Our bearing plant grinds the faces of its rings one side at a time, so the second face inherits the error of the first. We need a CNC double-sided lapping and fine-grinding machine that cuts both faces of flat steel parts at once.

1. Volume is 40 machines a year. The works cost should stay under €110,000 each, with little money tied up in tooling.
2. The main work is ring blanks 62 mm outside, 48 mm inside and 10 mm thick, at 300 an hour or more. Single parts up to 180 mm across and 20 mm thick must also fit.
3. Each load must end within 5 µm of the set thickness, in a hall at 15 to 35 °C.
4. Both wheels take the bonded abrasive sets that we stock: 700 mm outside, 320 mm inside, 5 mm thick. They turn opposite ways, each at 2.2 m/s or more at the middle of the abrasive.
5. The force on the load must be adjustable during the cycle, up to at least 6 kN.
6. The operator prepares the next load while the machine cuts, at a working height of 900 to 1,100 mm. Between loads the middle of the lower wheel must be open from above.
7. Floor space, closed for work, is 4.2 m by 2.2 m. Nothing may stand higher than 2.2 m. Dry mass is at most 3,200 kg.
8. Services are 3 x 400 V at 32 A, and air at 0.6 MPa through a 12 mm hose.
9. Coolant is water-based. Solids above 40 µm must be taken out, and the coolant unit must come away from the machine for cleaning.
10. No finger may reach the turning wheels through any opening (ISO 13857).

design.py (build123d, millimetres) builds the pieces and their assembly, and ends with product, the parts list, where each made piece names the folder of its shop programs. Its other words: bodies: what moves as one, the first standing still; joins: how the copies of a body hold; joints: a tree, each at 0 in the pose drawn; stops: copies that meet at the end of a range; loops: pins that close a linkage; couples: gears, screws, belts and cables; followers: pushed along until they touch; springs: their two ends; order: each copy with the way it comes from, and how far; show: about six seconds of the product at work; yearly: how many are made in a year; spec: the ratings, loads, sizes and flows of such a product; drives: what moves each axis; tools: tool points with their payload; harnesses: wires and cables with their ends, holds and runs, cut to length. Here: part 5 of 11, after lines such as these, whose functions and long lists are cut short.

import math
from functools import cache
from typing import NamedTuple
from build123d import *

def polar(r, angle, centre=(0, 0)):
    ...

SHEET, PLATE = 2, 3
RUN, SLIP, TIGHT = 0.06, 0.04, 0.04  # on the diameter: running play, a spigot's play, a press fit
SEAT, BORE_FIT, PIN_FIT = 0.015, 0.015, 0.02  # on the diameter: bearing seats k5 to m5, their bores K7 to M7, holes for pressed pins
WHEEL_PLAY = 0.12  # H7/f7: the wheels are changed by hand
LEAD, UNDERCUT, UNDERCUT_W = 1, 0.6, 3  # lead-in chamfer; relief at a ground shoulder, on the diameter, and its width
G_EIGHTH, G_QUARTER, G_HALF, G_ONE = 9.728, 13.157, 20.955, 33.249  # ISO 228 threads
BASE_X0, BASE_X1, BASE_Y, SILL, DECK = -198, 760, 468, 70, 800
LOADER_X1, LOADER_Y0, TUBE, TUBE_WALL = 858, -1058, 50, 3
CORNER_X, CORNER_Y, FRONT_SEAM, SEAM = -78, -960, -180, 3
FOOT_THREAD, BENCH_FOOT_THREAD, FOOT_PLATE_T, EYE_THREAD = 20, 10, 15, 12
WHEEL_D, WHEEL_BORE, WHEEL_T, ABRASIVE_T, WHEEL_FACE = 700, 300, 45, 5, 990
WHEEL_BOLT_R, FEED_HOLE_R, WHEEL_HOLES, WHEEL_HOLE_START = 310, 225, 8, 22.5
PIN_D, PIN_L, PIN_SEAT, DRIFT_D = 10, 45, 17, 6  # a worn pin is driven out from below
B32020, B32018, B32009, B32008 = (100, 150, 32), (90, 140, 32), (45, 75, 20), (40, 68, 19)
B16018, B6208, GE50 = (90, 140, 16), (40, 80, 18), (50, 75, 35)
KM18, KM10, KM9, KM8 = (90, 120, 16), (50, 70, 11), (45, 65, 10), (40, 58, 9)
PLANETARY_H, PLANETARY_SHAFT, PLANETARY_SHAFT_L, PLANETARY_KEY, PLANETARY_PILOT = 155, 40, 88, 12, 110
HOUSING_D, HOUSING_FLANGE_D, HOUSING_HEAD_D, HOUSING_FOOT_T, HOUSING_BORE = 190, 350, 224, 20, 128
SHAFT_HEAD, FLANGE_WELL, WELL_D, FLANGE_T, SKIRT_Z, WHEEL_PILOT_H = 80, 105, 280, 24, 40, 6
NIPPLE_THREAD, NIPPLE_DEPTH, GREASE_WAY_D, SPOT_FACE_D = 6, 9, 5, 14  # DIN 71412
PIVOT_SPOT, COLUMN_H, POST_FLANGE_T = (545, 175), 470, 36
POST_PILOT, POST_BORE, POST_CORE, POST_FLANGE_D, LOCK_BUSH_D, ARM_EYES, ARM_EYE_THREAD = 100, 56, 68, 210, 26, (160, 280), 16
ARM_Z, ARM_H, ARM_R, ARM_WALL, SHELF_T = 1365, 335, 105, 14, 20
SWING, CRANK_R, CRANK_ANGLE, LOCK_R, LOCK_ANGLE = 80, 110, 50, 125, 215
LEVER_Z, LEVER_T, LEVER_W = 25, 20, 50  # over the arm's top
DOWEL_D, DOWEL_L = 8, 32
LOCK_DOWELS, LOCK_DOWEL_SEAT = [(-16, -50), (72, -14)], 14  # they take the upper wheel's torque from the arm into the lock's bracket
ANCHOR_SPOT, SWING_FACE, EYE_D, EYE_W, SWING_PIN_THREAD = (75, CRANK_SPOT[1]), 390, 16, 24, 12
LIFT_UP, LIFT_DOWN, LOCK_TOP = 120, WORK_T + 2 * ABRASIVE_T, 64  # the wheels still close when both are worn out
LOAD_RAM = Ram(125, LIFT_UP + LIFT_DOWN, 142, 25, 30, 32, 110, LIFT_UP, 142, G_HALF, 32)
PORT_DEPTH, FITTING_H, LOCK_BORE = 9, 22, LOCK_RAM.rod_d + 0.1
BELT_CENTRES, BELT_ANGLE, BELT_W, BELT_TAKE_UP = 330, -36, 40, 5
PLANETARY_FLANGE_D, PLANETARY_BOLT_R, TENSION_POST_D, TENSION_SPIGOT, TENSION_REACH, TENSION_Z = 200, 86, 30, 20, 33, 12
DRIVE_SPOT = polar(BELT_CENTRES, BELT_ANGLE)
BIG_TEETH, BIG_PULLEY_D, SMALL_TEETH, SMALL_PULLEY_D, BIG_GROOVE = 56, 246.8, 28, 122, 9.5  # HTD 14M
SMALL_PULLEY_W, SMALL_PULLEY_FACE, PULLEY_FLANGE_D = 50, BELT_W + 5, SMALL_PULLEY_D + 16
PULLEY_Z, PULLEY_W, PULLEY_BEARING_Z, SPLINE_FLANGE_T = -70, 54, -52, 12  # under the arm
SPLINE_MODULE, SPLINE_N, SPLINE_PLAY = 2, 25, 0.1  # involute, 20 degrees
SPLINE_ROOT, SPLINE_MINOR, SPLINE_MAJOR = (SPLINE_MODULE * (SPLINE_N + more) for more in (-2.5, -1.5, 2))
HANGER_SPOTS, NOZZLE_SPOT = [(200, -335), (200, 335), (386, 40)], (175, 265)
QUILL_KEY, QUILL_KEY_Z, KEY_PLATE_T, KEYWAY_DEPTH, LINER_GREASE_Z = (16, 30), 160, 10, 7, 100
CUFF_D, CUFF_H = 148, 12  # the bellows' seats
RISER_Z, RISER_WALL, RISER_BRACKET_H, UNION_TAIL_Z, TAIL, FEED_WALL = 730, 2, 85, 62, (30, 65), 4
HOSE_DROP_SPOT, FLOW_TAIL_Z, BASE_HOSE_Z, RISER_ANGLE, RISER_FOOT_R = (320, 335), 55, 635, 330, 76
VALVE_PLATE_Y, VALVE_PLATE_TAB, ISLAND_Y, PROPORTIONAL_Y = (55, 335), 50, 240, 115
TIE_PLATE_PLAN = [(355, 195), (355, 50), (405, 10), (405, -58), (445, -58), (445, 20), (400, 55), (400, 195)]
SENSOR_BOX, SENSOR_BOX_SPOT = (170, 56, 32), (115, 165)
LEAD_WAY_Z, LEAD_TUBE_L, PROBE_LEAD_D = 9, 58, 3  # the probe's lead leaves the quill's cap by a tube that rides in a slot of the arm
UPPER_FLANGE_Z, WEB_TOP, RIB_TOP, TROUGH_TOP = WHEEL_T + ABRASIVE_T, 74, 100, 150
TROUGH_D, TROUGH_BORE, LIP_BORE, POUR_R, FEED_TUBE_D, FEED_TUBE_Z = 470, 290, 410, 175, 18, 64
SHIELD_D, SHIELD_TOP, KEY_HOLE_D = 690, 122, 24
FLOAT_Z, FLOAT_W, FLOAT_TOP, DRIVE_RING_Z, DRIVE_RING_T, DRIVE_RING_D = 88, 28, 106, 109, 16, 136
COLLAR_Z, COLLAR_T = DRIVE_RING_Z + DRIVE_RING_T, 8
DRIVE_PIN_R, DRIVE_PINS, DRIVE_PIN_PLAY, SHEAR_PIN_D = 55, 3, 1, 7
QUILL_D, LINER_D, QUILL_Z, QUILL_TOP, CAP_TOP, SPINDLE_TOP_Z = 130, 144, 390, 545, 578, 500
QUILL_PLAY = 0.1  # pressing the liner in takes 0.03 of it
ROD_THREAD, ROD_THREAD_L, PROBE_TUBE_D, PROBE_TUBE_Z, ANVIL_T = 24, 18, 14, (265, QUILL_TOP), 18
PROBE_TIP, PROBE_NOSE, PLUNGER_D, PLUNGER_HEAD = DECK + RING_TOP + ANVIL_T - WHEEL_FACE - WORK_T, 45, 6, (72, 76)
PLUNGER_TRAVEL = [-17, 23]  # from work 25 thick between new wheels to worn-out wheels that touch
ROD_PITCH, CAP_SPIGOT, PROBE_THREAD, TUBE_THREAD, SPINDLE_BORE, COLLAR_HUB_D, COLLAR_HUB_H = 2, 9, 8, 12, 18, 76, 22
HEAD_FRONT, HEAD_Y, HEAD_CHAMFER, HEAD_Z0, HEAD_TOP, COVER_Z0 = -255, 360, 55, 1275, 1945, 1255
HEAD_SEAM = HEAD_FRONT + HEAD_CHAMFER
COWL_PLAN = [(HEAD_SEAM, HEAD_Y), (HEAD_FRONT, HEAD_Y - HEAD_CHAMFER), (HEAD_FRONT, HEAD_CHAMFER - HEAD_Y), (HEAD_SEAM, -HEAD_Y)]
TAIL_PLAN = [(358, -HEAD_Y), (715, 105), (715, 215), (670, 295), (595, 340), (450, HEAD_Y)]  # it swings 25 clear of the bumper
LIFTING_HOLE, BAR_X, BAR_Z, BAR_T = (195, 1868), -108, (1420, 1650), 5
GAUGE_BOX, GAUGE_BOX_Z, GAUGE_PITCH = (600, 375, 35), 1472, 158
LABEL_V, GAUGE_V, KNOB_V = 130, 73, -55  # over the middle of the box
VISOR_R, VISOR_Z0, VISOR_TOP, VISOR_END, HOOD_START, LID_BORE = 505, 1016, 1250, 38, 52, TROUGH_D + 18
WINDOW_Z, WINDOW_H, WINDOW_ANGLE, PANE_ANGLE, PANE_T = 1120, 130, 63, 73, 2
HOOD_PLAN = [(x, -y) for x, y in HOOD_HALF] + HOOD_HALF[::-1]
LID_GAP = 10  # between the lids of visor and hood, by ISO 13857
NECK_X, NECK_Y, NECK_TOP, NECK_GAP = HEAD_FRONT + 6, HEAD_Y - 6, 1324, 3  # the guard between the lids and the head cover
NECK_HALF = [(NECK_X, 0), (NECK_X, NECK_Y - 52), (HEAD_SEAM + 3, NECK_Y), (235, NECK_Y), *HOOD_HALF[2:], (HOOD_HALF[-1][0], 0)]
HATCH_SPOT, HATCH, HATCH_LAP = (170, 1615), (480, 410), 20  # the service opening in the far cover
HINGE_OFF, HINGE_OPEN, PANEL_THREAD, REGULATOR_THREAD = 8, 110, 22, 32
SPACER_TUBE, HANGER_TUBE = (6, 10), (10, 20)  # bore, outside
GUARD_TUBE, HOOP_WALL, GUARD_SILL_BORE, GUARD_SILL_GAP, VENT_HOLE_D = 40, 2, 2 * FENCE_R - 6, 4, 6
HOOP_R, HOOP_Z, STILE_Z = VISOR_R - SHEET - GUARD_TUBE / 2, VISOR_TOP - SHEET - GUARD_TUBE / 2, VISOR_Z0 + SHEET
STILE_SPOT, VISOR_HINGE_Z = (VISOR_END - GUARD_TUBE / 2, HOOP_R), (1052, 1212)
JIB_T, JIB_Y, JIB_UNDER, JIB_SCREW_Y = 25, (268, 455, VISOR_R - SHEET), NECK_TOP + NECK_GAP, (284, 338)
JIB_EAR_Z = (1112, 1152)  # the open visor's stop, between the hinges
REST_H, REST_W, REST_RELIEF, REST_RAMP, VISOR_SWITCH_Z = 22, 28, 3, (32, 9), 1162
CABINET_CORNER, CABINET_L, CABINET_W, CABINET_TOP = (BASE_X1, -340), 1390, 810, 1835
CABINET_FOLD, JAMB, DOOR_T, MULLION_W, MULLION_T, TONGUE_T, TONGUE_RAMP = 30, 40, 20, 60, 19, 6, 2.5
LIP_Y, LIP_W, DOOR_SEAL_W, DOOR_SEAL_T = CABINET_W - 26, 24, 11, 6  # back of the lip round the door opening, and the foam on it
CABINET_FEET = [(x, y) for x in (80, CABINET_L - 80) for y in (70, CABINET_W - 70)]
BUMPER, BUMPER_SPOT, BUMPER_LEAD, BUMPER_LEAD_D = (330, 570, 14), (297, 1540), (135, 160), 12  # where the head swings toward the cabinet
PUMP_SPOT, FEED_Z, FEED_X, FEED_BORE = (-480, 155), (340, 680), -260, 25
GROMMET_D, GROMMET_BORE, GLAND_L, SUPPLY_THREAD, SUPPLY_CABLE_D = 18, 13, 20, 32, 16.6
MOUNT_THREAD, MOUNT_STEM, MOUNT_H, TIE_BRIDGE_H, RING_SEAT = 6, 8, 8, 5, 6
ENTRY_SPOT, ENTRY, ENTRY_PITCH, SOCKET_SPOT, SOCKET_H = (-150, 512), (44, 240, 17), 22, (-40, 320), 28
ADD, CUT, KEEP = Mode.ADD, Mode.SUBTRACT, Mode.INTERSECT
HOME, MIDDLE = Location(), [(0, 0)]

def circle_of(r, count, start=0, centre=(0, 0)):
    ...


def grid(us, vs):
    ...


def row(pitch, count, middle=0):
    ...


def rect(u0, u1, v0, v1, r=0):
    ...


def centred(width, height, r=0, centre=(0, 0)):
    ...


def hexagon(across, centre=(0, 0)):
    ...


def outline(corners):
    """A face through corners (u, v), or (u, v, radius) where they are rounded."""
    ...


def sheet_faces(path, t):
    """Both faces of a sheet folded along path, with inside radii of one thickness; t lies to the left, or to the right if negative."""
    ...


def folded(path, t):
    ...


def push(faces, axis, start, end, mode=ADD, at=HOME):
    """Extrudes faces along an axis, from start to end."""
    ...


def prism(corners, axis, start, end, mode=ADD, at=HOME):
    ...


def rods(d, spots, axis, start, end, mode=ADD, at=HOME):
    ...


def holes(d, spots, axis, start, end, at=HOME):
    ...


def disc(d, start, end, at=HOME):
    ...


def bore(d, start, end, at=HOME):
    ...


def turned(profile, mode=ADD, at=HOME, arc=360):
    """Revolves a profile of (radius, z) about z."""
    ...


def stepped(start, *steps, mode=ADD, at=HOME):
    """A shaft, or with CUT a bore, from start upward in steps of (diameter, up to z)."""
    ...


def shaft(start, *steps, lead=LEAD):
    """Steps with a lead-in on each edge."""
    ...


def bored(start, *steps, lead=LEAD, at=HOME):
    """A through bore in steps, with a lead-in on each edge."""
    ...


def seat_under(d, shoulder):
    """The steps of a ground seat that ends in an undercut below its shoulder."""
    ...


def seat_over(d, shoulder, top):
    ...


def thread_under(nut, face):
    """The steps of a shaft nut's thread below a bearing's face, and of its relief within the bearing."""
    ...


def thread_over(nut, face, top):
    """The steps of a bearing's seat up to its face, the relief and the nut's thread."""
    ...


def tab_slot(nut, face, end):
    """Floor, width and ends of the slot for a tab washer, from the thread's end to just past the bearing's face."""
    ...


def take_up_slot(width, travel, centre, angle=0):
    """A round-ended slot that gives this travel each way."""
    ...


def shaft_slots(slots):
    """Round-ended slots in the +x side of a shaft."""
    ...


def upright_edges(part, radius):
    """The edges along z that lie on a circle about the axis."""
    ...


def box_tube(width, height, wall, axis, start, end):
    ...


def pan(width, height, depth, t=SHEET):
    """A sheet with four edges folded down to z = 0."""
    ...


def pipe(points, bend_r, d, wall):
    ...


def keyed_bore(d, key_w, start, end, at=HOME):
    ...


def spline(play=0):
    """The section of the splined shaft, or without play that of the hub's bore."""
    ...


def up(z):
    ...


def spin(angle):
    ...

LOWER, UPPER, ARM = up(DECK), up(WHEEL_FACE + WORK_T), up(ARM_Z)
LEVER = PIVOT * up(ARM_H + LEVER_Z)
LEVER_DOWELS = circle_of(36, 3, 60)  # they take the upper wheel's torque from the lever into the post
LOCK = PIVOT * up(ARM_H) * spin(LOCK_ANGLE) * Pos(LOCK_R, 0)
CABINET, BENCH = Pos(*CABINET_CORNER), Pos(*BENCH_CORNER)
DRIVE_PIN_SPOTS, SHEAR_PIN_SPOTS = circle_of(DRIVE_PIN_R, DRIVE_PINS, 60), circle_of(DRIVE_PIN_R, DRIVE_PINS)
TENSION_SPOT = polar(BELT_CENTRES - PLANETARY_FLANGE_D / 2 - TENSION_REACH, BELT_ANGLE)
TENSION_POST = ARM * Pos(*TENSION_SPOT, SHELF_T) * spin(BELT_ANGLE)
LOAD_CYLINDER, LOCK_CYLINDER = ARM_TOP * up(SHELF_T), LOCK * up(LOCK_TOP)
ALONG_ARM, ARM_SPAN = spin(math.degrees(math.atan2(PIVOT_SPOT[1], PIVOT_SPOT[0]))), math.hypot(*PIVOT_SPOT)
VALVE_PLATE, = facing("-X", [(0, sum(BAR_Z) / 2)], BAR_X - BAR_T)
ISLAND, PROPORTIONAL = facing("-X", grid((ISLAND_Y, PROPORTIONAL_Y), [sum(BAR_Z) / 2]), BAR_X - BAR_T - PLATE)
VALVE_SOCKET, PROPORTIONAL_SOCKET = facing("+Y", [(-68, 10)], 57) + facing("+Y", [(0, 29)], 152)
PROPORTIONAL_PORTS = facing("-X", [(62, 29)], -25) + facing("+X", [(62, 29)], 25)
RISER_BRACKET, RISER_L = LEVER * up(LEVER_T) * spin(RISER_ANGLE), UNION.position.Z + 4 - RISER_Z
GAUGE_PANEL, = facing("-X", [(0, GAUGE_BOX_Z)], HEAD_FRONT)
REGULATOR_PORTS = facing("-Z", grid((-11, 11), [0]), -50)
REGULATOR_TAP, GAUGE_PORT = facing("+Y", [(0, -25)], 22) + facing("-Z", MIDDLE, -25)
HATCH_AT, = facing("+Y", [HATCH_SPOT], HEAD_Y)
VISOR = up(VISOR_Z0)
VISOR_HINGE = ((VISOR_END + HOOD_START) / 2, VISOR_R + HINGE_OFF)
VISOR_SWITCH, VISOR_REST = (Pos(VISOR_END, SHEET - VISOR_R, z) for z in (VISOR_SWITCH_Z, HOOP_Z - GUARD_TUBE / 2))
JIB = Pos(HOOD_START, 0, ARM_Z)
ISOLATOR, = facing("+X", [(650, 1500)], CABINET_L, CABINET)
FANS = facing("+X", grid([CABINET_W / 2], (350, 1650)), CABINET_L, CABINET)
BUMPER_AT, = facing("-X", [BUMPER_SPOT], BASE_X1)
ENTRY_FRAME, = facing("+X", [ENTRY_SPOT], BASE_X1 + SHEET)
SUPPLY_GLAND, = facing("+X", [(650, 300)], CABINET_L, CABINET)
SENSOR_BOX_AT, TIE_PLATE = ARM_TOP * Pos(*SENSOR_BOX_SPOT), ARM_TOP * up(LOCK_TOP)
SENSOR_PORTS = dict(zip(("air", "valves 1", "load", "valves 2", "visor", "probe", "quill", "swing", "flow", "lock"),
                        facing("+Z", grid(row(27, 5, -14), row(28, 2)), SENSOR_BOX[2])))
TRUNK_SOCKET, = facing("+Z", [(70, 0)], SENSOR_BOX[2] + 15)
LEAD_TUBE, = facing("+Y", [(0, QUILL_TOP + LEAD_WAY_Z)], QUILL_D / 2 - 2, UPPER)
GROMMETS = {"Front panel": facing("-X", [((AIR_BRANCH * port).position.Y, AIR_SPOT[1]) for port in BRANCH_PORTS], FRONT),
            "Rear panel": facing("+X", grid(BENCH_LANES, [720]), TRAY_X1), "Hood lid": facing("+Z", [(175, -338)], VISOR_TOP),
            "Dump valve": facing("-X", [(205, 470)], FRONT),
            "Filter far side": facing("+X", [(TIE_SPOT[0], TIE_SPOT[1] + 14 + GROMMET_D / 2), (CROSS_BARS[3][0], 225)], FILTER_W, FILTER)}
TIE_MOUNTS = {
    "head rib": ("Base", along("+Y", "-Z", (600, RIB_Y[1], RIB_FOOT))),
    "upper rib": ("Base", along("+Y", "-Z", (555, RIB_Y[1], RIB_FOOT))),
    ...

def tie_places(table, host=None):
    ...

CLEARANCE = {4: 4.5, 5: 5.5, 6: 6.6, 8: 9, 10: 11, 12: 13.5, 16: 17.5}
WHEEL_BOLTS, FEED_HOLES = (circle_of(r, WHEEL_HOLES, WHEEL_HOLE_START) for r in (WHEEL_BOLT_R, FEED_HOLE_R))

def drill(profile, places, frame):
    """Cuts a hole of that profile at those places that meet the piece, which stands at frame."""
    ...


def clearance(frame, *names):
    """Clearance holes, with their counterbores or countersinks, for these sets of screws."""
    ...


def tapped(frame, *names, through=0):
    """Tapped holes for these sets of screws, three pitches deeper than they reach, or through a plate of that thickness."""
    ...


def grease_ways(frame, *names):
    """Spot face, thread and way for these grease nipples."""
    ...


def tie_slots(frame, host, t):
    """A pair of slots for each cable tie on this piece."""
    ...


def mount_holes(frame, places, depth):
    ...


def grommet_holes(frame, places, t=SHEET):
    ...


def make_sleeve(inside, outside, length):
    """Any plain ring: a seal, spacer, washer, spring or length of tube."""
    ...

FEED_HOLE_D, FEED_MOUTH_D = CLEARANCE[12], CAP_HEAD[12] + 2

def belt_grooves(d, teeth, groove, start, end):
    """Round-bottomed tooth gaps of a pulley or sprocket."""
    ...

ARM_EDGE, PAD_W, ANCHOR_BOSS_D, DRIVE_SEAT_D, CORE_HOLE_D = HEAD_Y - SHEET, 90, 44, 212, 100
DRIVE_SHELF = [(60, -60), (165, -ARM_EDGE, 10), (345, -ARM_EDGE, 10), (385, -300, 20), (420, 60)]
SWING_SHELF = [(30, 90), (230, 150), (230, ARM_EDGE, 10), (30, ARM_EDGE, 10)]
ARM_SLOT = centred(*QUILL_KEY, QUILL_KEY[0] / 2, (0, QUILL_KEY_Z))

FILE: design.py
LEAD_SLOT = centred(PROBE_TUBE_D + 4, LOAD_RAM.stroke + 20, 8, (0, LEAD_TUBE.position.Z - ARM_Z + (LIFT_UP - LIFT_DOWN) / 2))
PILOT_SLOT = take_up_slot(PLANETARY_PILOT + 0.4, BELT_TAKE_UP, DRIVE_SPOT, BELT_ANGLE)
ARM_SCREWS = ("pulley hub", "planetary", "cylinder plate", "quill key", "lock bracket", "cover bars", "near cover", "far cover", "hood", "sensor box")


def arm_casting(stock=0):
    """A cored box between the quill's and the pivot's boss, with shelves for the drive and the swing cylinder; stock lies on the faces that are milled."""
    inside = ARM_R - ARM_WALL
    with BuildPart(mode=Mode.PRIVATE) as room:
        prism(rect(ARM_R, ARM_SPAN - ARM_R, -inside, inside, 20), "Z", SHELF_T, ARM_H - SHELF_T, at=ALONG_ARM)
        fillet(room.edges().filter_by(Plane.XY), 8)
    prism(rect(-ARM_R, ARM_SPAN + ARM_R, -ARM_R, ARM_R, ARM_R), "Z", -stock, ARM_H + stock, at=ALONG_ARM)
    prism(rect(BAR_X - stock, -60, -PAD_W / 2, PAD_W / 2), "Z", -stock, ARM_H + stock)
    prism(DRIVE_SHELF, "Z", -stock, SHELF_T)
    rods(DRIVE_SEAT_D, [DRIVE_SPOT], "Z", 0, SHELF_T + stock)
    prism([(-245, SHELF_T), (30, SHELF_T), (30, 130), (-40, 130)], "X", 376, 376 + ARM_WALL)
    prism(SWING_SHELF, "Z", -stock, SHELF_T)
    prism(SWING_SHELF, "Z", ARM_H - SHELF_T, ARM_H + stock)
    prism(rect(125, 125 + ARM_WALL, 140, 300), "Z", 0, ARM_H)
    rods(ANCHOR_BOSS_D, [ANCHOR_SPOT], "Z", ARM_H, ARM_H + LEVER_Z + LEVER_T + stock)
    add(room.part, mode=CUT)
    holes(CORE_HOLE_D, grid((245, 385), [215]), "Y", -ARM_R, ARM_R, ALONG_ARM)

def make_head_arm():
    with BuildPart() as part:
        arm_casting()
        bore(LINER_D, 0, ARM_H)
        stepped(0, (B32020[1] - BORE_FIT, B32020[2]), (HOUSING_BORE, ARM_H - B32018[2]), (B32018[1] - BORE_FIT, ARM_H), mode=CUT, at=Pos(*PIVOT_SPOT))
        prism(PILOT_SLOT, "Z", 0, SHELF_T, CUT)
        holes(TENSION_SPIGOT, [TENSION_SPOT], "Z", 0, SHELF_T)
        holes(G_HALF, [NOZZLE_SPOT], "Z", 0, SHELF_T)
        holes(SWING_PIN_THREAD, [ANCHOR_SPOT], "Z", ARM_H + 20, ARM_H + LEVER_Z + LEVER_T)
        holes(ARM_EYE_THREAD, grid(ARM_EYES, [0]), "Z", ARM_H - SHELF_T, ARM_H, ALONG_ARM)
        prism(ARM_SLOT, "X", BAR_X, 0, CUT)
        prism(LEAD_SLOT, "Y", 0, ARM_R + 15, CUT)
        tapped(ARM, *ARM_SCREWS)
        clearance(ARM, "jib")
        holes(DOWEL_D - PIN_FIT, LOCK_DOWELS, "Z", -LOCK_DOWEL_SEAT, 0, ARM.inverse() * LOCK)
        mount_holes(ARM, tie_places(TIE_MOUNTS, "Head arm"), MOUNT_STEM + 4)
        grease_ways(ARM, "quill", "pivot")
    return part.part


def make_tension_post():
    """Its screw pushes the planetary reducer along the arm's slots, to tension the belt."""
    with BuildPart() as part:
        shaft(2 - SHELF_T, (TENSION_SPIGOT + TIGHT, 0), (TENSION_POST_D, 2 * TENSION_Z + 2))
        tapped(TENSION_POST, "belt tension")
    return part.part


def make_swing_lever():
    """Fixed on the post: the swing cylinder pulls on one arm, the stop screw and lock pin meet the second, and the third carries the riser."""
    with BuildPart() as part:
        disc(110, 0, LEVER_T)
        for radius, angle in ((CRANK_R, CRANK_ANGLE), (LOCK_R, LOCK_ANGLE), (RISER_FOOT_R, RISER_ANGLE)):
            prism(rect(0, radius + LEVER_W / 2, -LEVER_W / 2, LEVER_W / 2, LEVER_W / 2), "Z", 0, LEVER_T, at=spin(angle))
        fillet(upright_edges(part, 55), 12)
        bore(POST_BORE, 0, LEVER_T)
        holes(SWING_PIN_THREAD, [polar(CRANK_R, CRANK_ANGLE)], "Z", 0, LEVER_T)
        holes(LOCK_BUSH_D - PIN_FIT, [polar(LOCK_R, LOCK_ANGLE)], "Z", 0, LEVER_T)
        clearance(LEVER, "swing lever")
        holes(DOWEL_D - PIN_FIT, LEVER_DOWELS, "Z", 0, LEVER_T)
        tapped(LEVER, "riser bracket", through=LEVER_T)
    return part.part


def make_coolant_riser():
    return make_sleeve(FEED_BORE - 2 * RISER_WALL, FEED_BORE, RISER_L)


def make_riser_bracket():
    """Holds the coolant swivel over the post, high enough for the cables to bend away beneath it."""
    with BuildPart() as part:
        prism(folded([(90, 0), (46, 0), (46, RISER_BRACKET_H - BAR_T), (-36, RISER_BRACKET_H - BAR_T)], -BAR_T), "Y", -25, 25)
        bore(FEED_BORE + 12, RISER_BRACKET_H - BAR_T, RISER_BRACKET_H)
        clearance(RISER_BRACKET, "riser bracket")
        tapped(RISER_BRACKET, "coolant swivel")
    return part.part


def make_union_body():
    """A cutting ring in its foot grips the riser."""
    with BuildPart() as part:
        stepped(-16, (FEED_BORE + 10, 0), (40, 40), (28, 48), (32, 51))
        prism(centred(68, 40, 8), "Z", 0, 5)
        stepped(-16, (FEED_BORE, 4), (19, 51), mode=CUT)
        clearance(RISER_BRACKET * up(RISER_BRACKET_H), "coolant swivel")
    return part.part


def hose_tail(z):
    rods(FEED_BORE + 6, [(0, z)], "X", 0, TAIL[0])
    rods(FEED_BORE, [(0, z)], "X", *TAIL)
    holes(18, [(0, z)], "X", 0, TAIL[1])


def make_union_head():
    with BuildPart() as part:
        shaft(40.1, (44, UNION_TAIL_Z + 20))
        hose_tail(UNION_TAIL_Z)
        stepped(40, (28 + RUN, 47.9), (32 + RUN, 51.1), (19, UNION_TAIL_Z + 10), mode=CUT)
    return part.part


def make_flow_switch():
    with BuildPart() as part:
        prism(hexagon(32), "Z", 0, 20)
        prism(centred(36, 36, 4), "Z", 20, FLOW_TAIL_Z + 20)
        stepped(FLOW_TAIL_Z + 20, (30, FLOW_TAIL_Z + 65), (12, FLOW_TAIL_Z + 77))
        hose_tail(FLOW_TAIL_Z)
        stepped(0, (G_HALF, 16), (19, FLOW_TAIL_Z + 10), mode=CUT)
    return part.part


def make_valve_plate():
    half = (BAR_Z[1] - BAR_Z[0]) / 2 + 20
    with BuildPart() as part:
        prism(rect(-VALVE_PLATE_Y[1], -VALVE_PLATE_Y[0], -half, half + VALVE_PLATE_TAB, 6), "Z", 0, PLATE)
        tie_slots(VALVE_PLATE, "Valve plate", PLATE)
        clearance(VALVE_PLATE, "valve plate")
        tapped(VALVE_PLATE, "valve island", "proportional valve")
    return part.part


def make_proportional_valve():
    """Sets the load cylinder's pressure from the controller's 0 to 10 V."""
    with BuildPart() as part:
        prism(centred(84, 24, 4, (0, 70)), "Z", 0, 4)
        prism(rect(-25, 25, 45, 140, 4), "Z", 4, 54)
        disc(12, -12, 0, PROPORTIONAL_SOCKET)
        for port in PROPORTIONAL_PORTS:
            bore(G_QUARTER, -PORT_DEPTH, 0, port)
        clearance(PROPORTIONAL, "proportional valve")
    return part.part


LOCK_PLAN, LOCK_ROOM, LOCK_ROOF_T = rect(-28, 85, -60, 30, 5), rect(-40, 38, -40, 42, 11), 14


def make_lock_bracket():
    with BuildPart() as part:
        prism(LOCK_PLAN, "Z", 0, LOCK_TOP)
        prism(LOCK_ROOM, "Z", 0, LOCK_TOP - LOCK_ROOF_T, CUT)
        bore(LOCK_BORE, 0, LOCK_TOP)
        holes(DOWEL_D - PIN_FIT, LOCK_DOWELS, "Z", 0, DOWEL_L - LOCK_DOWEL_SEAT + 2)
        clearance(LOCK, "lock bracket", "lock cylinder")
        tapped(LOCK, "swing stop", "tie plate")
    return part.part


def make_tie_plate():
    """Swings with the head, and holds what comes up through the post."""
    with BuildPart() as part:
        prism([(*corner, 6) for corner in TIE_PLATE_PLAN], "Z", 0, PLATE)
        tie_slots(TIE_PLATE, "Tie plate", PLATE)
        clearance(TIE_PLATE, "tie plate")
    return part.part


def make_sensor_box():
    """Gathers ten M12 sockets into one M23 plug."""
    length, width, height = SENSOR_BOX
    with BuildPart() as part:
        prism(centred(length, width, 5), "Z", 0, height)
        prism(centred(length - 30, 28, 5, (0, width / 2)), "Z", 0, PLATE)
        disc(23, -15, 0, TRUNK_SOCKET)
        drill(rect(4.2, 6, -8, 0), SENSOR_PORTS.values(), HOME)
        clearance(SENSOR_BOX_AT, "sensor box")
    return part.part


LINER_SLOT = centred(QUILL_KEY[0] + 2, QUILL_KEY[1] + 2, QUILL_KEY[0] / 2 + 1, (0, QUILL_KEY_Z))


def make_quill_liner():
    with BuildPart() as part:
        turned(rect(QUILL_D / 2, (LINER_D + TIGHT) / 2, 0, ARM_H))
        chamfer(part.edges().filter_by(GeomType.CIRCLE), 1)
        prism(LINER_SLOT, "X", -LINER_D, 0, CUT)
        prism(LEAD_SLOT, "Y", 0, LINER_D, CUT)
        # Grease runs round the groove and in by two holes.
        turned(rect(LINER_D / 2 - 2, LINER_D, LINER_GREASE_Z - 4, LINER_GREASE_Z + 4), CUT)
        holes(GREASE_WAY_D, [(0, LINER_GREASE_Z)], "Y", -LINER_D, LINER_D)
    return part.part


def make_quill_key():
    with BuildPart() as part:
        prism(centred(30, 84, 5), "X", -KEY_PLATE_T, 0)
        prism(centred(QUILL_KEY[0] - RUN, QUILL_KEY[1] - RUN, (QUILL_KEY[0] - RUN) / 2), "X", 0, -BAR_X - QUILL_D / 2 + KEYWAY_DEPTH - 1)
        clearance(ARM * Pos(BAR_X, 0, QUILL_KEY_Z), "quill key")
    return part.part


def quill_keyway(length):
    prism(rect(-QUILL_D, KEYWAY_DEPTH - QUILL_D / 2, -QUILL_KEY[0] / 2, QUILL_KEY[0] / 2), "Z", 0, length, CUT)


def make_quill():
    length = QUILL_TOP - QUILL_Z
    with BuildPart() as part:
        disc(QUILL_D - QUILL_PLAY, 0, length)
        chamfer(part.edges().filter_by(GeomType.CIRCLE), 1.5)
        bored(0, (B32009[1] - BORE_FIT, B32009[2]), (64, SPINDLE_TOP_Z - QUILL_Z), (B32009[1] - BORE_FIT, length))
        holes(GREASE_WAY_D, [(0, ARM_Z + LINER_GREASE_Z - UPPER.position.Z - QUILL_Z)], "Y", 0, QUILL_D)  # on to the spindle's bearings
        quill_keyway(length)
        tapped(UPPER * up(QUILL_Z), "quill cap")
    return part.part


def make_quill_cap():
    """Takes the cylinder's rod above and the probe's tube below; the probe's lead leaves by a cross bore."""
    height = CAP_TOP - QUILL_TOP
    with BuildPart() as part:
        shaft(-CAP_SPIGOT, (B32009[1] - SLIP, 0), (QUILL_D - 4, height))
        stepped(-CAP_SPIGOT, (TUBE_THREAD, height - ROD_THREAD_L - 3 * ROD_PITCH), (ROD_THREAD, height), mode=CUT)
        holes(TUBE_THREAD - 1, [(0, LEAD_WAY_Z)], "Y", 0, QUILL_D / 2)
        holes(TUBE_THREAD, [(0, LEAD_WAY_Z)], "Y", QUILL_D / 2 - CAP_SPIGOT - 6, QUILL_D / 2)
        quill_keyway(height)
        clearance(UPPER * up(QUILL_TOP), "quill cap")
    return part.part


def make_cylinder_plate():
    with BuildPart() as part:
        shaft(-SHELF_T, (2 * ARM_R, 0))
        bored(-SHELF_T, (LOAD_RAM.rod_d + 8, 0))
        clearance(LOAD_CYLINDER, "cylinder plate", "load cylinder")
    return part.part


HUB_FOOT = PULLEY_BEARING_Z - KM18[2] - 3
HUB_SLOTS = [tab_slot(KM18, PULLEY_BEARING_Z, HUB_FOOT)]


def make_pulley_hub():
    """Carries the pulley, so that the belt does not pull on the spindle."""
    with BuildPart() as part:
        shaft(HUB_FOOT, *thread_under(KM18, PULLEY_BEARING_Z), *seat_under(B16018[0] + SEAT, PULLEY_BEARING_Z + 2 * B16018[2]), (104, -15), (204, 0), (QUILL_D - RUN, 2))
        bored(HUB_FOOT, (76, 2))
        shaft_slots(HUB_SLOTS)
        clearance(ARM, "pulley hub")
    return part.part


def make_spindle_pulley():
    with BuildPart() as part:
        disc(BIG_PULLEY_D, 0, PULLEY_W)
        bored(0, (B16018[1] - 2 * BORE_FIT, PULLEY_BEARING_Z + 2 * B16018[2] - PULLEY_Z), (128, PULLEY_W))  # N7: the outer rings turn
        belt_grooves(BIG_PULLEY_D, BIG_TEETH, BIG_GROOVE, 0, PULLEY_W)
        tapped(ARM * up(PULLEY_Z), "spline hub")
    return part.part


SPLINE_BOSS_D, NUT_ROOM_D, NUT_ROOM_Z = 72, 126, -3


def make_spline_hub():
    """Its rim centres it in the pulley and clamps the bearings' outer rings."""
    foot, rim = -SPLINE_FLANGE_T - CUFF_H, PULLEY_BEARING_Z - PULLEY_Z
    with BuildPart() as part:
        shaft(foot, (CUFF_D, -SPLINE_FLANGE_T), (200, 0), (B16018[1] - RUN, rim), (SPLINE_BOSS_D, 50))
        turned(rect(SPLINE_BOSS_D / 2, NUT_ROOM_D / 2, NUT_ROOM_Z, rim), CUT)
        bored(foot, (SPLINE_MINOR, 50))
        push(spline(), "Z", foot, 50, CUT)
        clearance(ARM * up(PULLEY_Z), "spline hub")
    return part.part


def make_pulley_flange():
    return make_sleeve(CLEARANCE[12], PULLEY_FLANGE_D, 6)


def make_drive_pulley():
    """The belt runs between the pulley's own flange above and the loose one below"""
    with BuildPart() as part:
        stepped(0, (SMALL_PULLEY_D, SMALL_PULLEY_FACE), (PULLEY_FLANGE_D, SMALL_PULLEY_W))
        chamfer(part.edges().filter_by(GeomType.CIRCLE).group_by(SortBy.RADIUS)[-1], LEAD)
        belt_grooves(SMALL_PULLEY_D, SMALL_TEETH, BIG_GROOVE, 0, SMALL_PULLEY_FACE)
        bored(0, (PLANETARY_SHAFT, SMALL_PULLEY_W))
        keyed_bore(PLANETARY_SHAFT, PLANETARY_KEY, 0, SMALL_PULLEY_W)
    return part.part


SPINDLE_FACES = (FLOAT_Z - GE50[2] / 2, SPINDLE_TOP_Z + B32009[2])  # where its two nuts bear
SPINDLE_ENDS, SPLINE_Z = (SPINDLE_FACES[0] - KM9[2] - 3, SPINDLE_FACES[1] + KM9[2] + 3), (DRIVE_RING_Z + 6, QUILL_Z)
SPINDLE_SLOTS = [tab_slot(KM9, face, end) for face, end in zip(SPINDLE_FACES, SPINDLE_ENDS)]


def make_upper_spindle():
    nose = SPINDLE_FACES[0]
    with BuildPart() as part:
        shaft(SPINDLE_ENDS[0], *thread_under(KM9, nose), *seat_under(GE50[0] + SEAT, nose + GE50[2]), (62, DRIVE_RING_Z), (SPLINE_ROOT, QUILL_Z),
              *seat_over(B32009[0] + SEAT, QUILL_Z, QUILL_Z + B32009[2] + 2), (B32009[0] - 1, SPINDLE_TOP_Z - 4), *thread_over(KM9, SPINDLE_FACES[1], SPINDLE_ENDS[1]))
        push(spline(SPLINE_PLAY), "Z", *SPLINE_Z)
        bore(SPINDLE_BORE, *SPINDLE_ENDS)
        shaft_slots(SPINDLE_SLOTS)
    return part.part


def make_drive_collar():
    """Splined to the spindle; it lies flat on the drive ring and turns it by the shear pins."""
    with BuildPart() as part:
        shaft(0, (DRIVE_RING_D, COLLAR_T), (COLLAR_HUB_D, COLLAR_HUB_H))
        bored(0, (SPLINE_MINOR, COLLAR_HUB_H))
        push(spline(), "Z", 0, COLLAR_HUB_H, CUT)
        holes(SHEAR_PIN_D, SHEAR_PIN_SPOTS, "Z", 0, COLLAR_T)
        tapped(UPPER * up(COLLAR_Z), "drive collar", through=COLLAR_HUB_D / 2)
    return part.part


def make_drive_ring():
    """Rides on the spline's tips between the spindle's shoulder and the collar; it drives the floating wheel by the three hardened pins in the drive plate."""
    with BuildPart() as part:
        shaft(0, (DRIVE_RING_D, DRIVE_RING_T))
        bored(0, (SPLINE_MAJOR + SPLINE_PLAY, DRIVE_RING_T), lead=0.5)
        holes(PIN_D + DRIVE_PIN_PLAY, DRIVE_PIN_SPOTS, "Z", 0, DRIVE_RING_T)
        holes(SHEAR_PIN_D, SHEAR_PIN_SPOTS, "Z", 0, DRIVE_RING_T)
    return part.part


def make_shear_pin():
    """The three are cut between collar and ring, with no gap to bend in, at about 1500 N m; the drive's peak is 700."""
    with BuildPart() as part:
        shaft(-2, (SHEAR_PIN_D + 3, 0), (SHEAR_PIN_D + TIGHT, COLLAR_T + DRIVE_RING_T - 4), lead=0.3)
    return part.part


def make_float_ball():
    with BuildPart() as part:
        Sphere(33)
        turned(rect(GE50[0] / 2, GE50[1], -GE50[2] / 2, GE50[2] / 2), KEEP)
    return part.part


def make_float_seat():
    """Lined with PTFE fabric, which takes no grease; a lip seal in each face keeps the mist out."""
    with BuildPart() as part:
        shaft(-FLOAT_W / 2, (GE50[1], FLOAT_W / 2))
        disc(63, -FLOAT_W / 2 - 1, FLOAT_W / 2 + 1)
        Sphere(33.05, mode=CUT)
    return part.part


def make_drive_plate():
    height = FLOAT_TOP - WEB_TOP
    with BuildPart() as part:
        shaft(0, (220, height), (CUFF_D, height + CUFF_H))
        bored(0, (GE50[1] - BORE_FIT, FLOAT_W), (66, height), (CUFF_D - 8, height + CUFF_H))
        holes(PIN_D - PIN_FIT, DRIVE_PIN_SPOTS, "Z", 0, height)
        clearance(UPPER * up(WEB_TOP), "drive plate")
    return part.part


UPPER_RIM_R, UPPER_RIM_W, UPPER_RIM_TOP, UPPER_BORE, RIB_START = WHEEL_D / 2 + 5, 18, RIB_TOP - 6, 68, 118


def upper_flange_ribs(top=RIB_TOP):
    end = UPPER_RIM_R - 12
    for k in range(WHEEL_HOLES):
        prism([(RIB_START, WEB_TOP), (end, WEB_TOP), (end, top), (RIB_START + top - WEB_TOP, top)], "Y", -8, 8, at=spin(360 * k / WHEEL_HOLES))


def make_upper_flange():
    pilot, foot, rim, inside = (WHEEL_BORE - WHEEL_PLAY) / 2, UPPER_FLANGE_Z - WHEEL_PILOT_H, UPPER_RIM_R, UPPER_RIM_R - UPPER_RIM_W
    with BuildPart() as part:
        turned([(UPPER_BORE / 2, foot), (pilot - LEAD, foot), (pilot, foot + LEAD), (pilot, UPPER_FLANGE_Z), (rim, UPPER_FLANGE_Z), (rim, UPPER_RIM_TOP, 4),
                (inside, UPPER_RIM_TOP), (inside, WEB_TOP, 6), (UPPER_BORE / 2, WEB_TOP)])
        upper_flange_ribs()
        holes(FEED_HOLE_D, FEED_HOLES, "Z", UPPER_FLANGE_Z, WEB_TOP)
        holes(FEED_TUBE_D + 0.5, FEED_HOLES, "Z", FEED_TUBE_Z - 1, WEB_TOP)
        clearance(UPPER, "upper wheel")
        tapped(UPPER, "drive plate", "coolant ring")
    return part.part


def make_coolant_ring_shield():
    return make_sleeve(SHIELD_D - 2 * SHEET, SHIELD_D, SHIELD_TOP - RIB_TOP - SHEET)


def make_coolant_ring_rim():
    """The spinning coolant stands against it, right over the feed tubes."""
    return make_sleeve(TROUGH_D - 2 * SHEET, TROUGH_D, TROUGH_TOP - RIB_TOP - 2 * SHEET)


def make_coolant_ring_lip():
    """Keeps the coolant from climbing over the rim: at 104 rpm it holds a head of 98 mm on the feed tubes."""
    return make_sleeve(LIP_BORE, TROUGH_D, SHEET)


def make_coolant_nozzle():
    """Leads in under the arm, and pours between the ring's inner wall and its lip."""
    reach = math.hypot(*NOZZLE_SPOT) - POUR_R
    with BuildPart() as part:
        pipe([(0, 0, 120), (0, 0, 50), (reach, 0, 50), (reach, 0, 0)], G_HALF, G_HALF, 3)
    return part.part


def make_coolant_ring_wall():
    return make_sleeve(TROUGH_BORE, TROUGH_BORE + 2 * SHEET, TROUGH_TOP - RIB_TOP - SHEET)


def make_feed_tube():
    return make_sleeve(FEED_TUBE_D - 4, FEED_TUBE_D, RIB_TOP - FEED_TUBE_Z)


def make_coolant_ring_floor():
    with BuildPart() as part:
        turned(rect(TROUGH_BORE / 2, SHIELD_D / 2, 0, SHEET))
        holes(KEY_HOLE_D, WHEEL_BOLTS, "Z", 0, SHEET)  # the wheel's screws pass here
        holes(FEED_TUBE_D - 4, FEED_HOLES, "Z", 0, SHEET)
        clearance(UPPER * up(RIB_TOP), "coolant ring")
    return part.part


BELLOWS_Z = (UPPER.position.Z + FLOAT_TOP, ARM_Z + PULLEY_Z - SPLINE_FLANGE_T)


def make_bellows():
    """Keeps the coolant from the spline, the shear pins and the float bearing; a band in each cuff clamps it."""
    folds, length, r = 12, BELLOWS_Z[1] - BELLOWS_Z[0], CUFF_D / 2
    zigzag = [(r + 7 * (k % 2), CUFF_H + (length - 2 * CUFF_H) * k / (2 * folds)) for k in range(2 * folds + 1)]
    inside = [(r, 0), *zigzag, (r, length)]
    with BuildPart() as part:
        turned(inside + [(radius + 2, z) for radius, z in inside[::-1]])
        for z in (2, length - CUFF_H + 2):
            turned(rect(r + 2, r + 3, z, z + CUFF_H - 4))
    return part.part


def make_probe_tube():
    foot, top = PROBE_TUBE_Z
    with BuildPart() as part:
        shaft(foot, (PROBE_TUBE_D, top - CAP_SPIGOT), (TUBE_THREAD - 1.6, top - CAP_SPIGOT + 2), (TUBE_THREAD, top), lead=0.3)
        stepped(foot, (PROBE_THREAD, foot + 14), (PROBE_THREAD - 1, top), mode=CUT)
    return part.part


def make_lead_tube():
    """Threaded like the probe's tube; a gland in its mouth grips the lead."""
    with BuildPart() as part:
        shaft(-CAP_SPIGOT, (TUBE_THREAD, -2), (TUBE_THREAD - 1.6, 0), (PROBE_TUBE_D, LEAD_TUBE_L), lead=0.3)
        stepped(-CAP_SPIGOT, (PROBE_THREAD - 1, LEAD_TUBE_L - 14), (PROBE_THREAD, LEAD_TUBE_L), mode=CUT)
    return part.part


def make_probe():
    """Pencil gauge with an absolute glass scale; its reading and its temperature reach the controller as numbers."""
    low, high = (z + way for z, way in zip(PLUNGER_HEAD, PLUNGER_TRAVEL))
    with BuildPart() as part:
        stepped(PROBE_NOSE, (PROBE_TUBE_D, PROBE_TUBE_Z[0]), (PROBE_THREAD, PROBE_TUBE_Z[0] + 10))
        stepped(PROBE_NOSE, (PLUNGER_D + RUN, low), (PLUNGER_D + 3 + RUN, high), mode=CUT)
    return part.part


def make_probe_plunger():
    with BuildPart() as part:
        stepped(PROBE_TIP + PLUNGER_D / 2, (PLUNGER_D, PLUNGER_HEAD[0]), (PLUNGER_D + 3, PLUNGER_HEAD[1]))
        with Locations(up(PROBE_TIP + 2)):
            Sphere(2)
    return part.part


# ---------------------------------------------------------------- head cover, visor and hood
def make_cover_bar():
    y = HEAD_Y - SHEET
    with BuildPart() as part:
        prism(folded([(-60, -y), (0, -y), (0, y), (-60, y)], BAR_T), "Z", -25, 25)
        tie_slots(Pos(BAR_X, 0, BAR_Z[1]), "Cover bar-2", BAR_T)
        clearance(Pos(BAR_X, 0, BAR_Z[0]), "cover bars")
        tapped(Pos(BAR_X, 0, BAR_Z[0]), "near cover", "far cover", "valve plate")
    return part.part


def make_head_cover(side):
    """One side of the head, -1 or 1 in y, to the middle of its tail."""
    start, tail = (HEAD_SEAM + SEAM, side * HEAD_Y), (TAIL_PLAN[1][0], PIVOT_SPOT[1])
    plan = [start, *TAIL_PLAN[:2], tail] if side < 0 else [tail, *TAIL_PLAN[2:], start]
    with BuildPart() as part:
        prism(folded(plan, SHEET), "Z", COVER_Z0, HEAD_TOP - SHEET)
        prism([(HEAD_SEAM, COVER_Z0), (HEAD_SEAM, HEAD_Z0), (-125, HEAD_Z0), (140, 1314, 10), (200, COVER_Z0)], "Y", -HEAD_Y, HEAD_Y, CUT)
        prism(centred(50, 24, 12, LIFTING_HOLE), "Y", -HEAD_Y, HEAD_Y, CUT)
        clearance(HOME, "near cover", "far cover")
    return part.part


def make_head_near_cover():
    return make_head_cover(-1)


def make_head_far_cover():
    with BuildPart() as part:
        add(make_head_cover(1))
        prism(centred(*HATCH, 20), "Z", -SHEET, 0, CUT, HATCH_AT)
        prism(rect(HOOD_START - NECK_GAP, HOOD_START + JIB_T + NECK_GAP, COVER_Z0, ARM_Z + NECK_GAP, 2), "Y", HEAD_Y - SHEET, HEAD_Y, CUT)
        tapped(HOME, "hatch")
    return part.part


def make_head_hatch():
    """Opens on the grease nipples, valves, switches and swing stop"""
    with BuildPart() as part:
        prism(centred(HATCH[0] + 2 * HATCH_LAP, HATCH[1] + 2 * HATCH_LAP, 10), "Z", 0, SHEET)
        clearance(HATCH_AT, "hatch")
    return part.part


def make_head_cowl():
    with BuildPart() as part:
        prism(folded(COWL_PLAN, SHEET), "Z", HEAD_Z0, HEAD_TOP - SHEET)
        prism(centred(GAUGE_BOX[0] - 60, GAUGE_BOX[1] - 100, 10), "Z", -SHEET, 0, CUT, GAUGE_PANEL)
        tapped(HOME, "gauge box")
    return part.part


def make_head_roof():
    with BuildPart() as part:
        prism([(*corner, 2 * SHEET) for corner in COWL_PLAN + TAIL_PLAN], "Z", -SHEET, 0)
        # The motor's fan draws through these slots
        push([outline(centred(180, 8, 4, (DRIVE_SPOT[0], y))) for y in row(18, 11, DRIVE_SPOT[1])], "Z", -SHEET, 0, CUT)
    return part.part


def make_gauge_box():
    with BuildPart() as part:
        pan(*GAUGE_BOX)
        holes(PANEL_THREAD + 0.5, grid(row(GAUGE_PITCH, 4), [GAUGE_V]), "Z", 0, GAUGE_BOX[2])
        holes(REGULATOR_THREAD + 0.5, grid(row(GAUGE_PITCH, 4), [KNOB_V]), "Z", 0, GAUGE_BOX[2])
        clearance(GAUGE_PANEL, "gauge box")
    return part.part


def make_box_spacer():
    return make_sleeve(*SPACER_TUBE, GAUGE_BOX[2] - SHEET)


def make_gauge_case():
    with BuildPart() as part:
        turned([(0, -25), (PANEL_THREAD / 2, -25), (PANEL_THREAD / 2, 0), (35, 0), (35, 10, 3), (24, 10), (24, 4), (0, 4)])
        bore(G_EIGHTH, -25, PORT_DEPTH - 25)
    return part.part


def dial_marks(d, z):
    """Engraved ticks and a raised pointer on a face at z."""
    push([spin(angle) * outline(rect(0.36 * d, 0.45 * d, -0.5, 0.5)) for angle in range(-45, 226, 27)], "Z", z - 0.3, z, CUT)
    prism([(-5, -2), (0.34 * d, 0), (-5, 2)], "Z", z, z + 1, at=spin(120))


def make_gauge_dial():
    with BuildPart() as part:
        disc(48, 4, 8)
        dial_marks(48, 8)
    return part.part


def make_regulator():
    with BuildPart() as part:
        prism(centred(44, 44, 5), "Z", REGULATOR_PORTS[0].position.Z, -SHEET)
        turned([(0, -SHEET), (REGULATOR_THREAD / 2, -SHEET), (REGULATOR_THREAD / 2, 10), (14.5, 10), (14.5, 38, 3), (0, 38)])
        holes(4, circle_of(15.5, 10), "Z", 16, 38)
        for port in REGULATOR_PORTS:
            bore(G_QUARTER, -PORT_DEPTH, 0, port)
        bore(G_EIGHTH, -PORT_DEPTH, 0, REGULATOR_TAP)
    return part.part


def make_label_plate():
    with BuildPart() as part:
        prism(centred(90, 18, 2), "Z", 0, 1)
    return part.part


def visor_plan(radius):
    return [(VISOR_END, -radius), (VISOR_END, radius), (-radius, radius, radius), (-radius, -radius, radius)]


def make_visor():
    middle = WINDOW_Z - VISOR_Z0
    with BuildPart() as part:
        prism(visor_plan(VISOR_R), "Z", 0, VISOR_TOP - SHEET - VISOR_Z0)
        prism(visor_plan(VISOR_R - SHEET), "Z", 0, VISOR_TOP - VISOR_Z0, CUT)
        turned(rect(VISOR_R - 20, VISOR_R + 20, middle - WINDOW_H / 2, middle + WINDOW_H / 2), CUT, spin(180 - WINDOW_ANGLE), 2 * WINDOW_ANGLE)
        for side in (-1, 1):
            end = rect(-WINDOW_H / 2 - 20 * (side > 0), WINDOW_H / 2 + 20 * (side < 0), middle - WINDOW_H / 2, middle + WINDOW_H / 2, WINDOW_H / 2)
            prism(end, "X", VISOR_R - 20, VISOR_R + 20, CUT, spin(180 + side * (WINDOW_ANGLE + 1)))
        clearance(VISOR, "visor magnet")
    return part.part


def make_visor_pane():
    with BuildPart() as part:
        turned(rect(VISOR_R - SHEET - PANE_T, VISOR_R - SHEET, -WINDOW_H / 2 - 15, WINDOW_H / 2 + 15), at=spin(180 - PANE_ANGLE), arc=2 * PANE_ANGLE)
    return part.part


def make_visor_lid():
    with BuildPart() as part:
        prism(visor_plan(VISOR_R), "Z", -SHEET, 0)
        bore(LID_BORE, -SHEET, 0)
    return part.part


def make_hood_wall():
    with BuildPart() as part:
        prism(folded(HOOD_PLAN, SHEET), "Z", 0, VISOR_TOP - SHEET - VISOR_Z0)
        prism(rect(0, HOOD_START + JIB_T + 1, JIB_EAR_Z[0] - 1, JIB_EAR_Z[1] + 1), "Y", JIB_Y[2], VISOR_R, CUT, VISOR.inverse())
        clearance(VISOR, "visor switch", "visor rest")
    return part.part


def make_hood_lid():
    with BuildPart() as part:
        start = VISOR_END + LID_GAP
        prism(sheet_faces([(start, -VISOR_R), *HOOD_PLAN[1:-1], (start, VISOR_R)], SHEET)[0], "Z", -SHEET, 0)
        bore(LID_BORE, -SHEET, 0)
        prism(rect(0, HOOD_START + JIB_T, JIB_Y[1], VISOR_R), "Z", -SHEET, 0, CUT)
        grommet_holes(up(VISOR_TOP), GROMMETS["Hood lid"])
        clearance(up(VISOR_TOP), "hood")
    return part.part


def make_neck_guard():
    """Two stand on the hood's lid, round the belt and both pulleys; the visor's lid swings out beneath their front."""
    half = (NECK_TOP - VISOR_TOP) / 2
    with BuildPart() as part:
        prism(folded(NECK_HALF[::-1], SHEET), "Z", -half, half)
        for side in (-1, 1):
            prism(rect(HEAD_FRONT, HOOD_START, 0, HEAD_Y), "Z", *sorted((side * half, side * (half - NECK_GAP))), CUT)
    return part.part


def make_visor_sill():
    """With the hood's sill it reaches in over the ring fence"""
    with BuildPart() as part:
        prism(visor_plan(VISOR_R - SHEET), "Z", 0, SHEET)
        bore(GUARD_SILL_BORE, 0, SHEET)
        holes(VENT_HOLE_D, [STILE_SPOT], "Z", 0, SHEET)
    return part.part


def make_hood_sill():
    start = VISOR_END + GUARD_SILL_GAP
    with BuildPart() as part:
        prism(sheet_faces([(start, -VISOR_R), *HOOD_PLAN[1:-1], (start, VISOR_R)], SHEET)[1], "Z", 0, SHEET)
        bore(GUARD_SILL_BORE, 0, SHEET)
    return part.part

def make_visor_hoop():
    """A rolled square tube under the lid, which takes the twist of the visor's weight to the hinges"""
    with BuildPart() as part:
        for size, radius, mode in ((GUARD_TUBE, 2 * HOOP_WALL, ADD), (GUARD_TUBE - 2 * HOOP_WALL, HOOP_WALL, CUT)):
            turned(centred(size, size, radius, (HOOP_R, 0)), mode, spin(90), 180)
            push([outline(centred(size, size, radius, (y, 0))) for y in (-HOOP_R, HOOP_R)], "X", 0, VISOR_END, mode)
    return part.part


def make_visor_stile():
    """Backs the hinges and takes the hoop's end"""
    with BuildPart() as part:
        box_tube(GUARD_TUBE, GUARD_TUBE, TUBE_WALL, "Z", 0, HOOP_Z - GUARD_TUBE / 2 - STILE_Z)
    return part.part


def make_hinge_jib(stock=0):
    """Hangs the visor's hinges on the head's casting, so that the hood's sheet carries none of its weight"""
    root, inner, outer = JIB_Y
    foot, under, low, high = (z - ARM_Z for z in (STILE_Z, JIB_UNDER, *JIB_EAR_Z))
    lean = math.radians(HINGE_OPEN - 90)
    ear = VISOR_HINGE[1] + (HOOD_START - VISOR_HINGE[0]) / math.tan(lean) + HINGE_OFF / math.sin(lean)
    with BuildPart() as part:
        prism([(root, stock), (root, under, 10), (HEAD_Y + 10, under, 20), (inner, under - 40, 20), (inner, foot), (outer, foot),
               (outer, low), (ear, low, 5), (ear, high, 5), (outer, high), (outer, stock, 30)], "X", 0, JIB_T)
        if not stock:
            tapped(JIB, "jib")
    return part.part


def make_visor_rest():
    """The hoop's free end rides up its ramp, which brings the magnet level with the switch"""
    length, drop = REST_RAMP
    with BuildPart() as part:
        prism([(-10 - length, -REST_H, 2), (52, -REST_H, 2), (52, 0, 2), (-10, 0, 10), (-10 - length, -drop, 2)], "Y", 0, REST_W)
        prism(rect(-20 - length, HOOD_START - VISOR_END, 0, REST_RELIEF), "Z", -REST_H, 0, CUT)
        tapped(VISOR_REST, "visor rest")
    return part.part


def make_hood_hanger():
    return make_sleeve(*HANGER_TUBE, ARM_Z - VISOR_TOP)


def make_visor_switch(length, screws):
    """Half of the interlock, whose electromagnet locks the visor until the wheels stand"""
    with BuildPart() as part:
        prism(rect(0, length, -18, 18, 3), "Y", 0, 22)
        tapped(VISOR_SWITCH, screws)
    return part.part


# ---------------------------------------------------------------- cabinet
def make_cabinet_back():
    with BuildPart() as part:
        prism(folded([(0, CABINET_FOLD), (0, 0), (CABINET_L, 0), (CABINET_L, CABINET_FOLD)], SHEET), "Z", SILL + PLATE, CABINET_TOP - SHEET)
        prism(rect(450, 1200, 500, 1680, 20), "Y", 0, SHEET, CUT)
        clearance(CABINET, "side cover")
    return part.part


def cabinet_end(x, inward):
    jamb, lip = x + inward * JAMB, LIP_Y + SHEET
    prism(folded([(jamb + inward * LIP_W, lip), (jamb, lip), (jamb, CABINET_W), (x, CABINET_W), (x, CABINET_FOLD)], inward * SHEET), "Z", SILL + PLATE, CABINET_TOP - SHEET)
    for z in (SILL, CABINET_TOP - JAMB - LIP_W):
        prism(rect(jamb - inward * SHEET, jamb + inward * LIP_W, LIP_Y, lip + 2 * SHEET), "Z", z, z + JAMB + LIP_W, CUT)


def make_cabinet_front_end():
    with BuildPart() as part:
        cabinet_end(0, 1)
        prism(centred(ENTRY[0] - 14, ENTRY[1] - 36, 4), "Z", -SHEET, 0, CUT, CABINET.inverse() * ENTRY_FRAME)  # way for the cables into the base
        clearance(CABINET, "cabinet")
        tapped(CABINET, "entry frame")
        holes(BUMPER_LEAD_D + 0.5, [BUMPER_LEAD], "Z", -SHEET, 0, CABINET.inverse() * BUMPER_AT)
    return part.part


def make_safety_bumper():
    """A hand between head and cabinet presses it, and the safety relay stops the swing"""
    with BuildPart() as part:
        prism(centred(*BUMPER[:2], 10), "Z", 0, BUMPER[2])
        chamfer(part.edges().group_by(Axis.Z)[-1], 4)
        rods(BUMPER_LEAD_D, [BUMPER_LEAD], "Z", -BUMPER_LEAD_D, 0)
    return part.part


def make_cabinet_rear_end():
    with BuildPart() as part:
        cabinet_end(CABINET_L, -1)
        bore(SUPPLY_THREAD + 0.5, -SHEET, 0, CABINET.inverse() * SUPPLY_GLAND)
        bore(PANEL_THREAD + 0.5, -SHEET, 0, CABINET.inverse() * ISOLATOR)
        for place in FANS:
            prism(centred(177, 177, 2), "Z", -SHEET, 0, CUT, CABINET.inverse() * place)
    return part.part


def cabinet_deck(t):
    """Floor or roof from z = 0 to t, with its edge folded the same way between the jambs."""
    relief, lip, sill = 3 * abs(t), LIP_Y + abs(t), math.copysign(JAMB, t)
    prism(rect(0, CABINET_L, 0, CABINET_W, 2 * SHEET), "Z", 0, t)
    prism(rect(JAMB - abs(t), CABINET_L - JAMB + abs(t), CABINET_W - relief, CABINET_W), "Z", 0, t, CUT)
    prism(folded([(CABINET_W - relief, 0), (CABINET_W, 0), (CABINET_W, sill), (lip, sill), (lip, sill + math.copysign(LIP_W, t))], t), "X", JAMB, CABINET_L - JAMB)


def make_cabinet_floor():
    with BuildPart() as part:
        cabinet_deck(PLATE)
        holes(FOOT_THREAD + 2, CABINET_FEET, "Z", 0, PLATE)
        clearance(CABINET * up(SILL), "mullion")
    return part.part
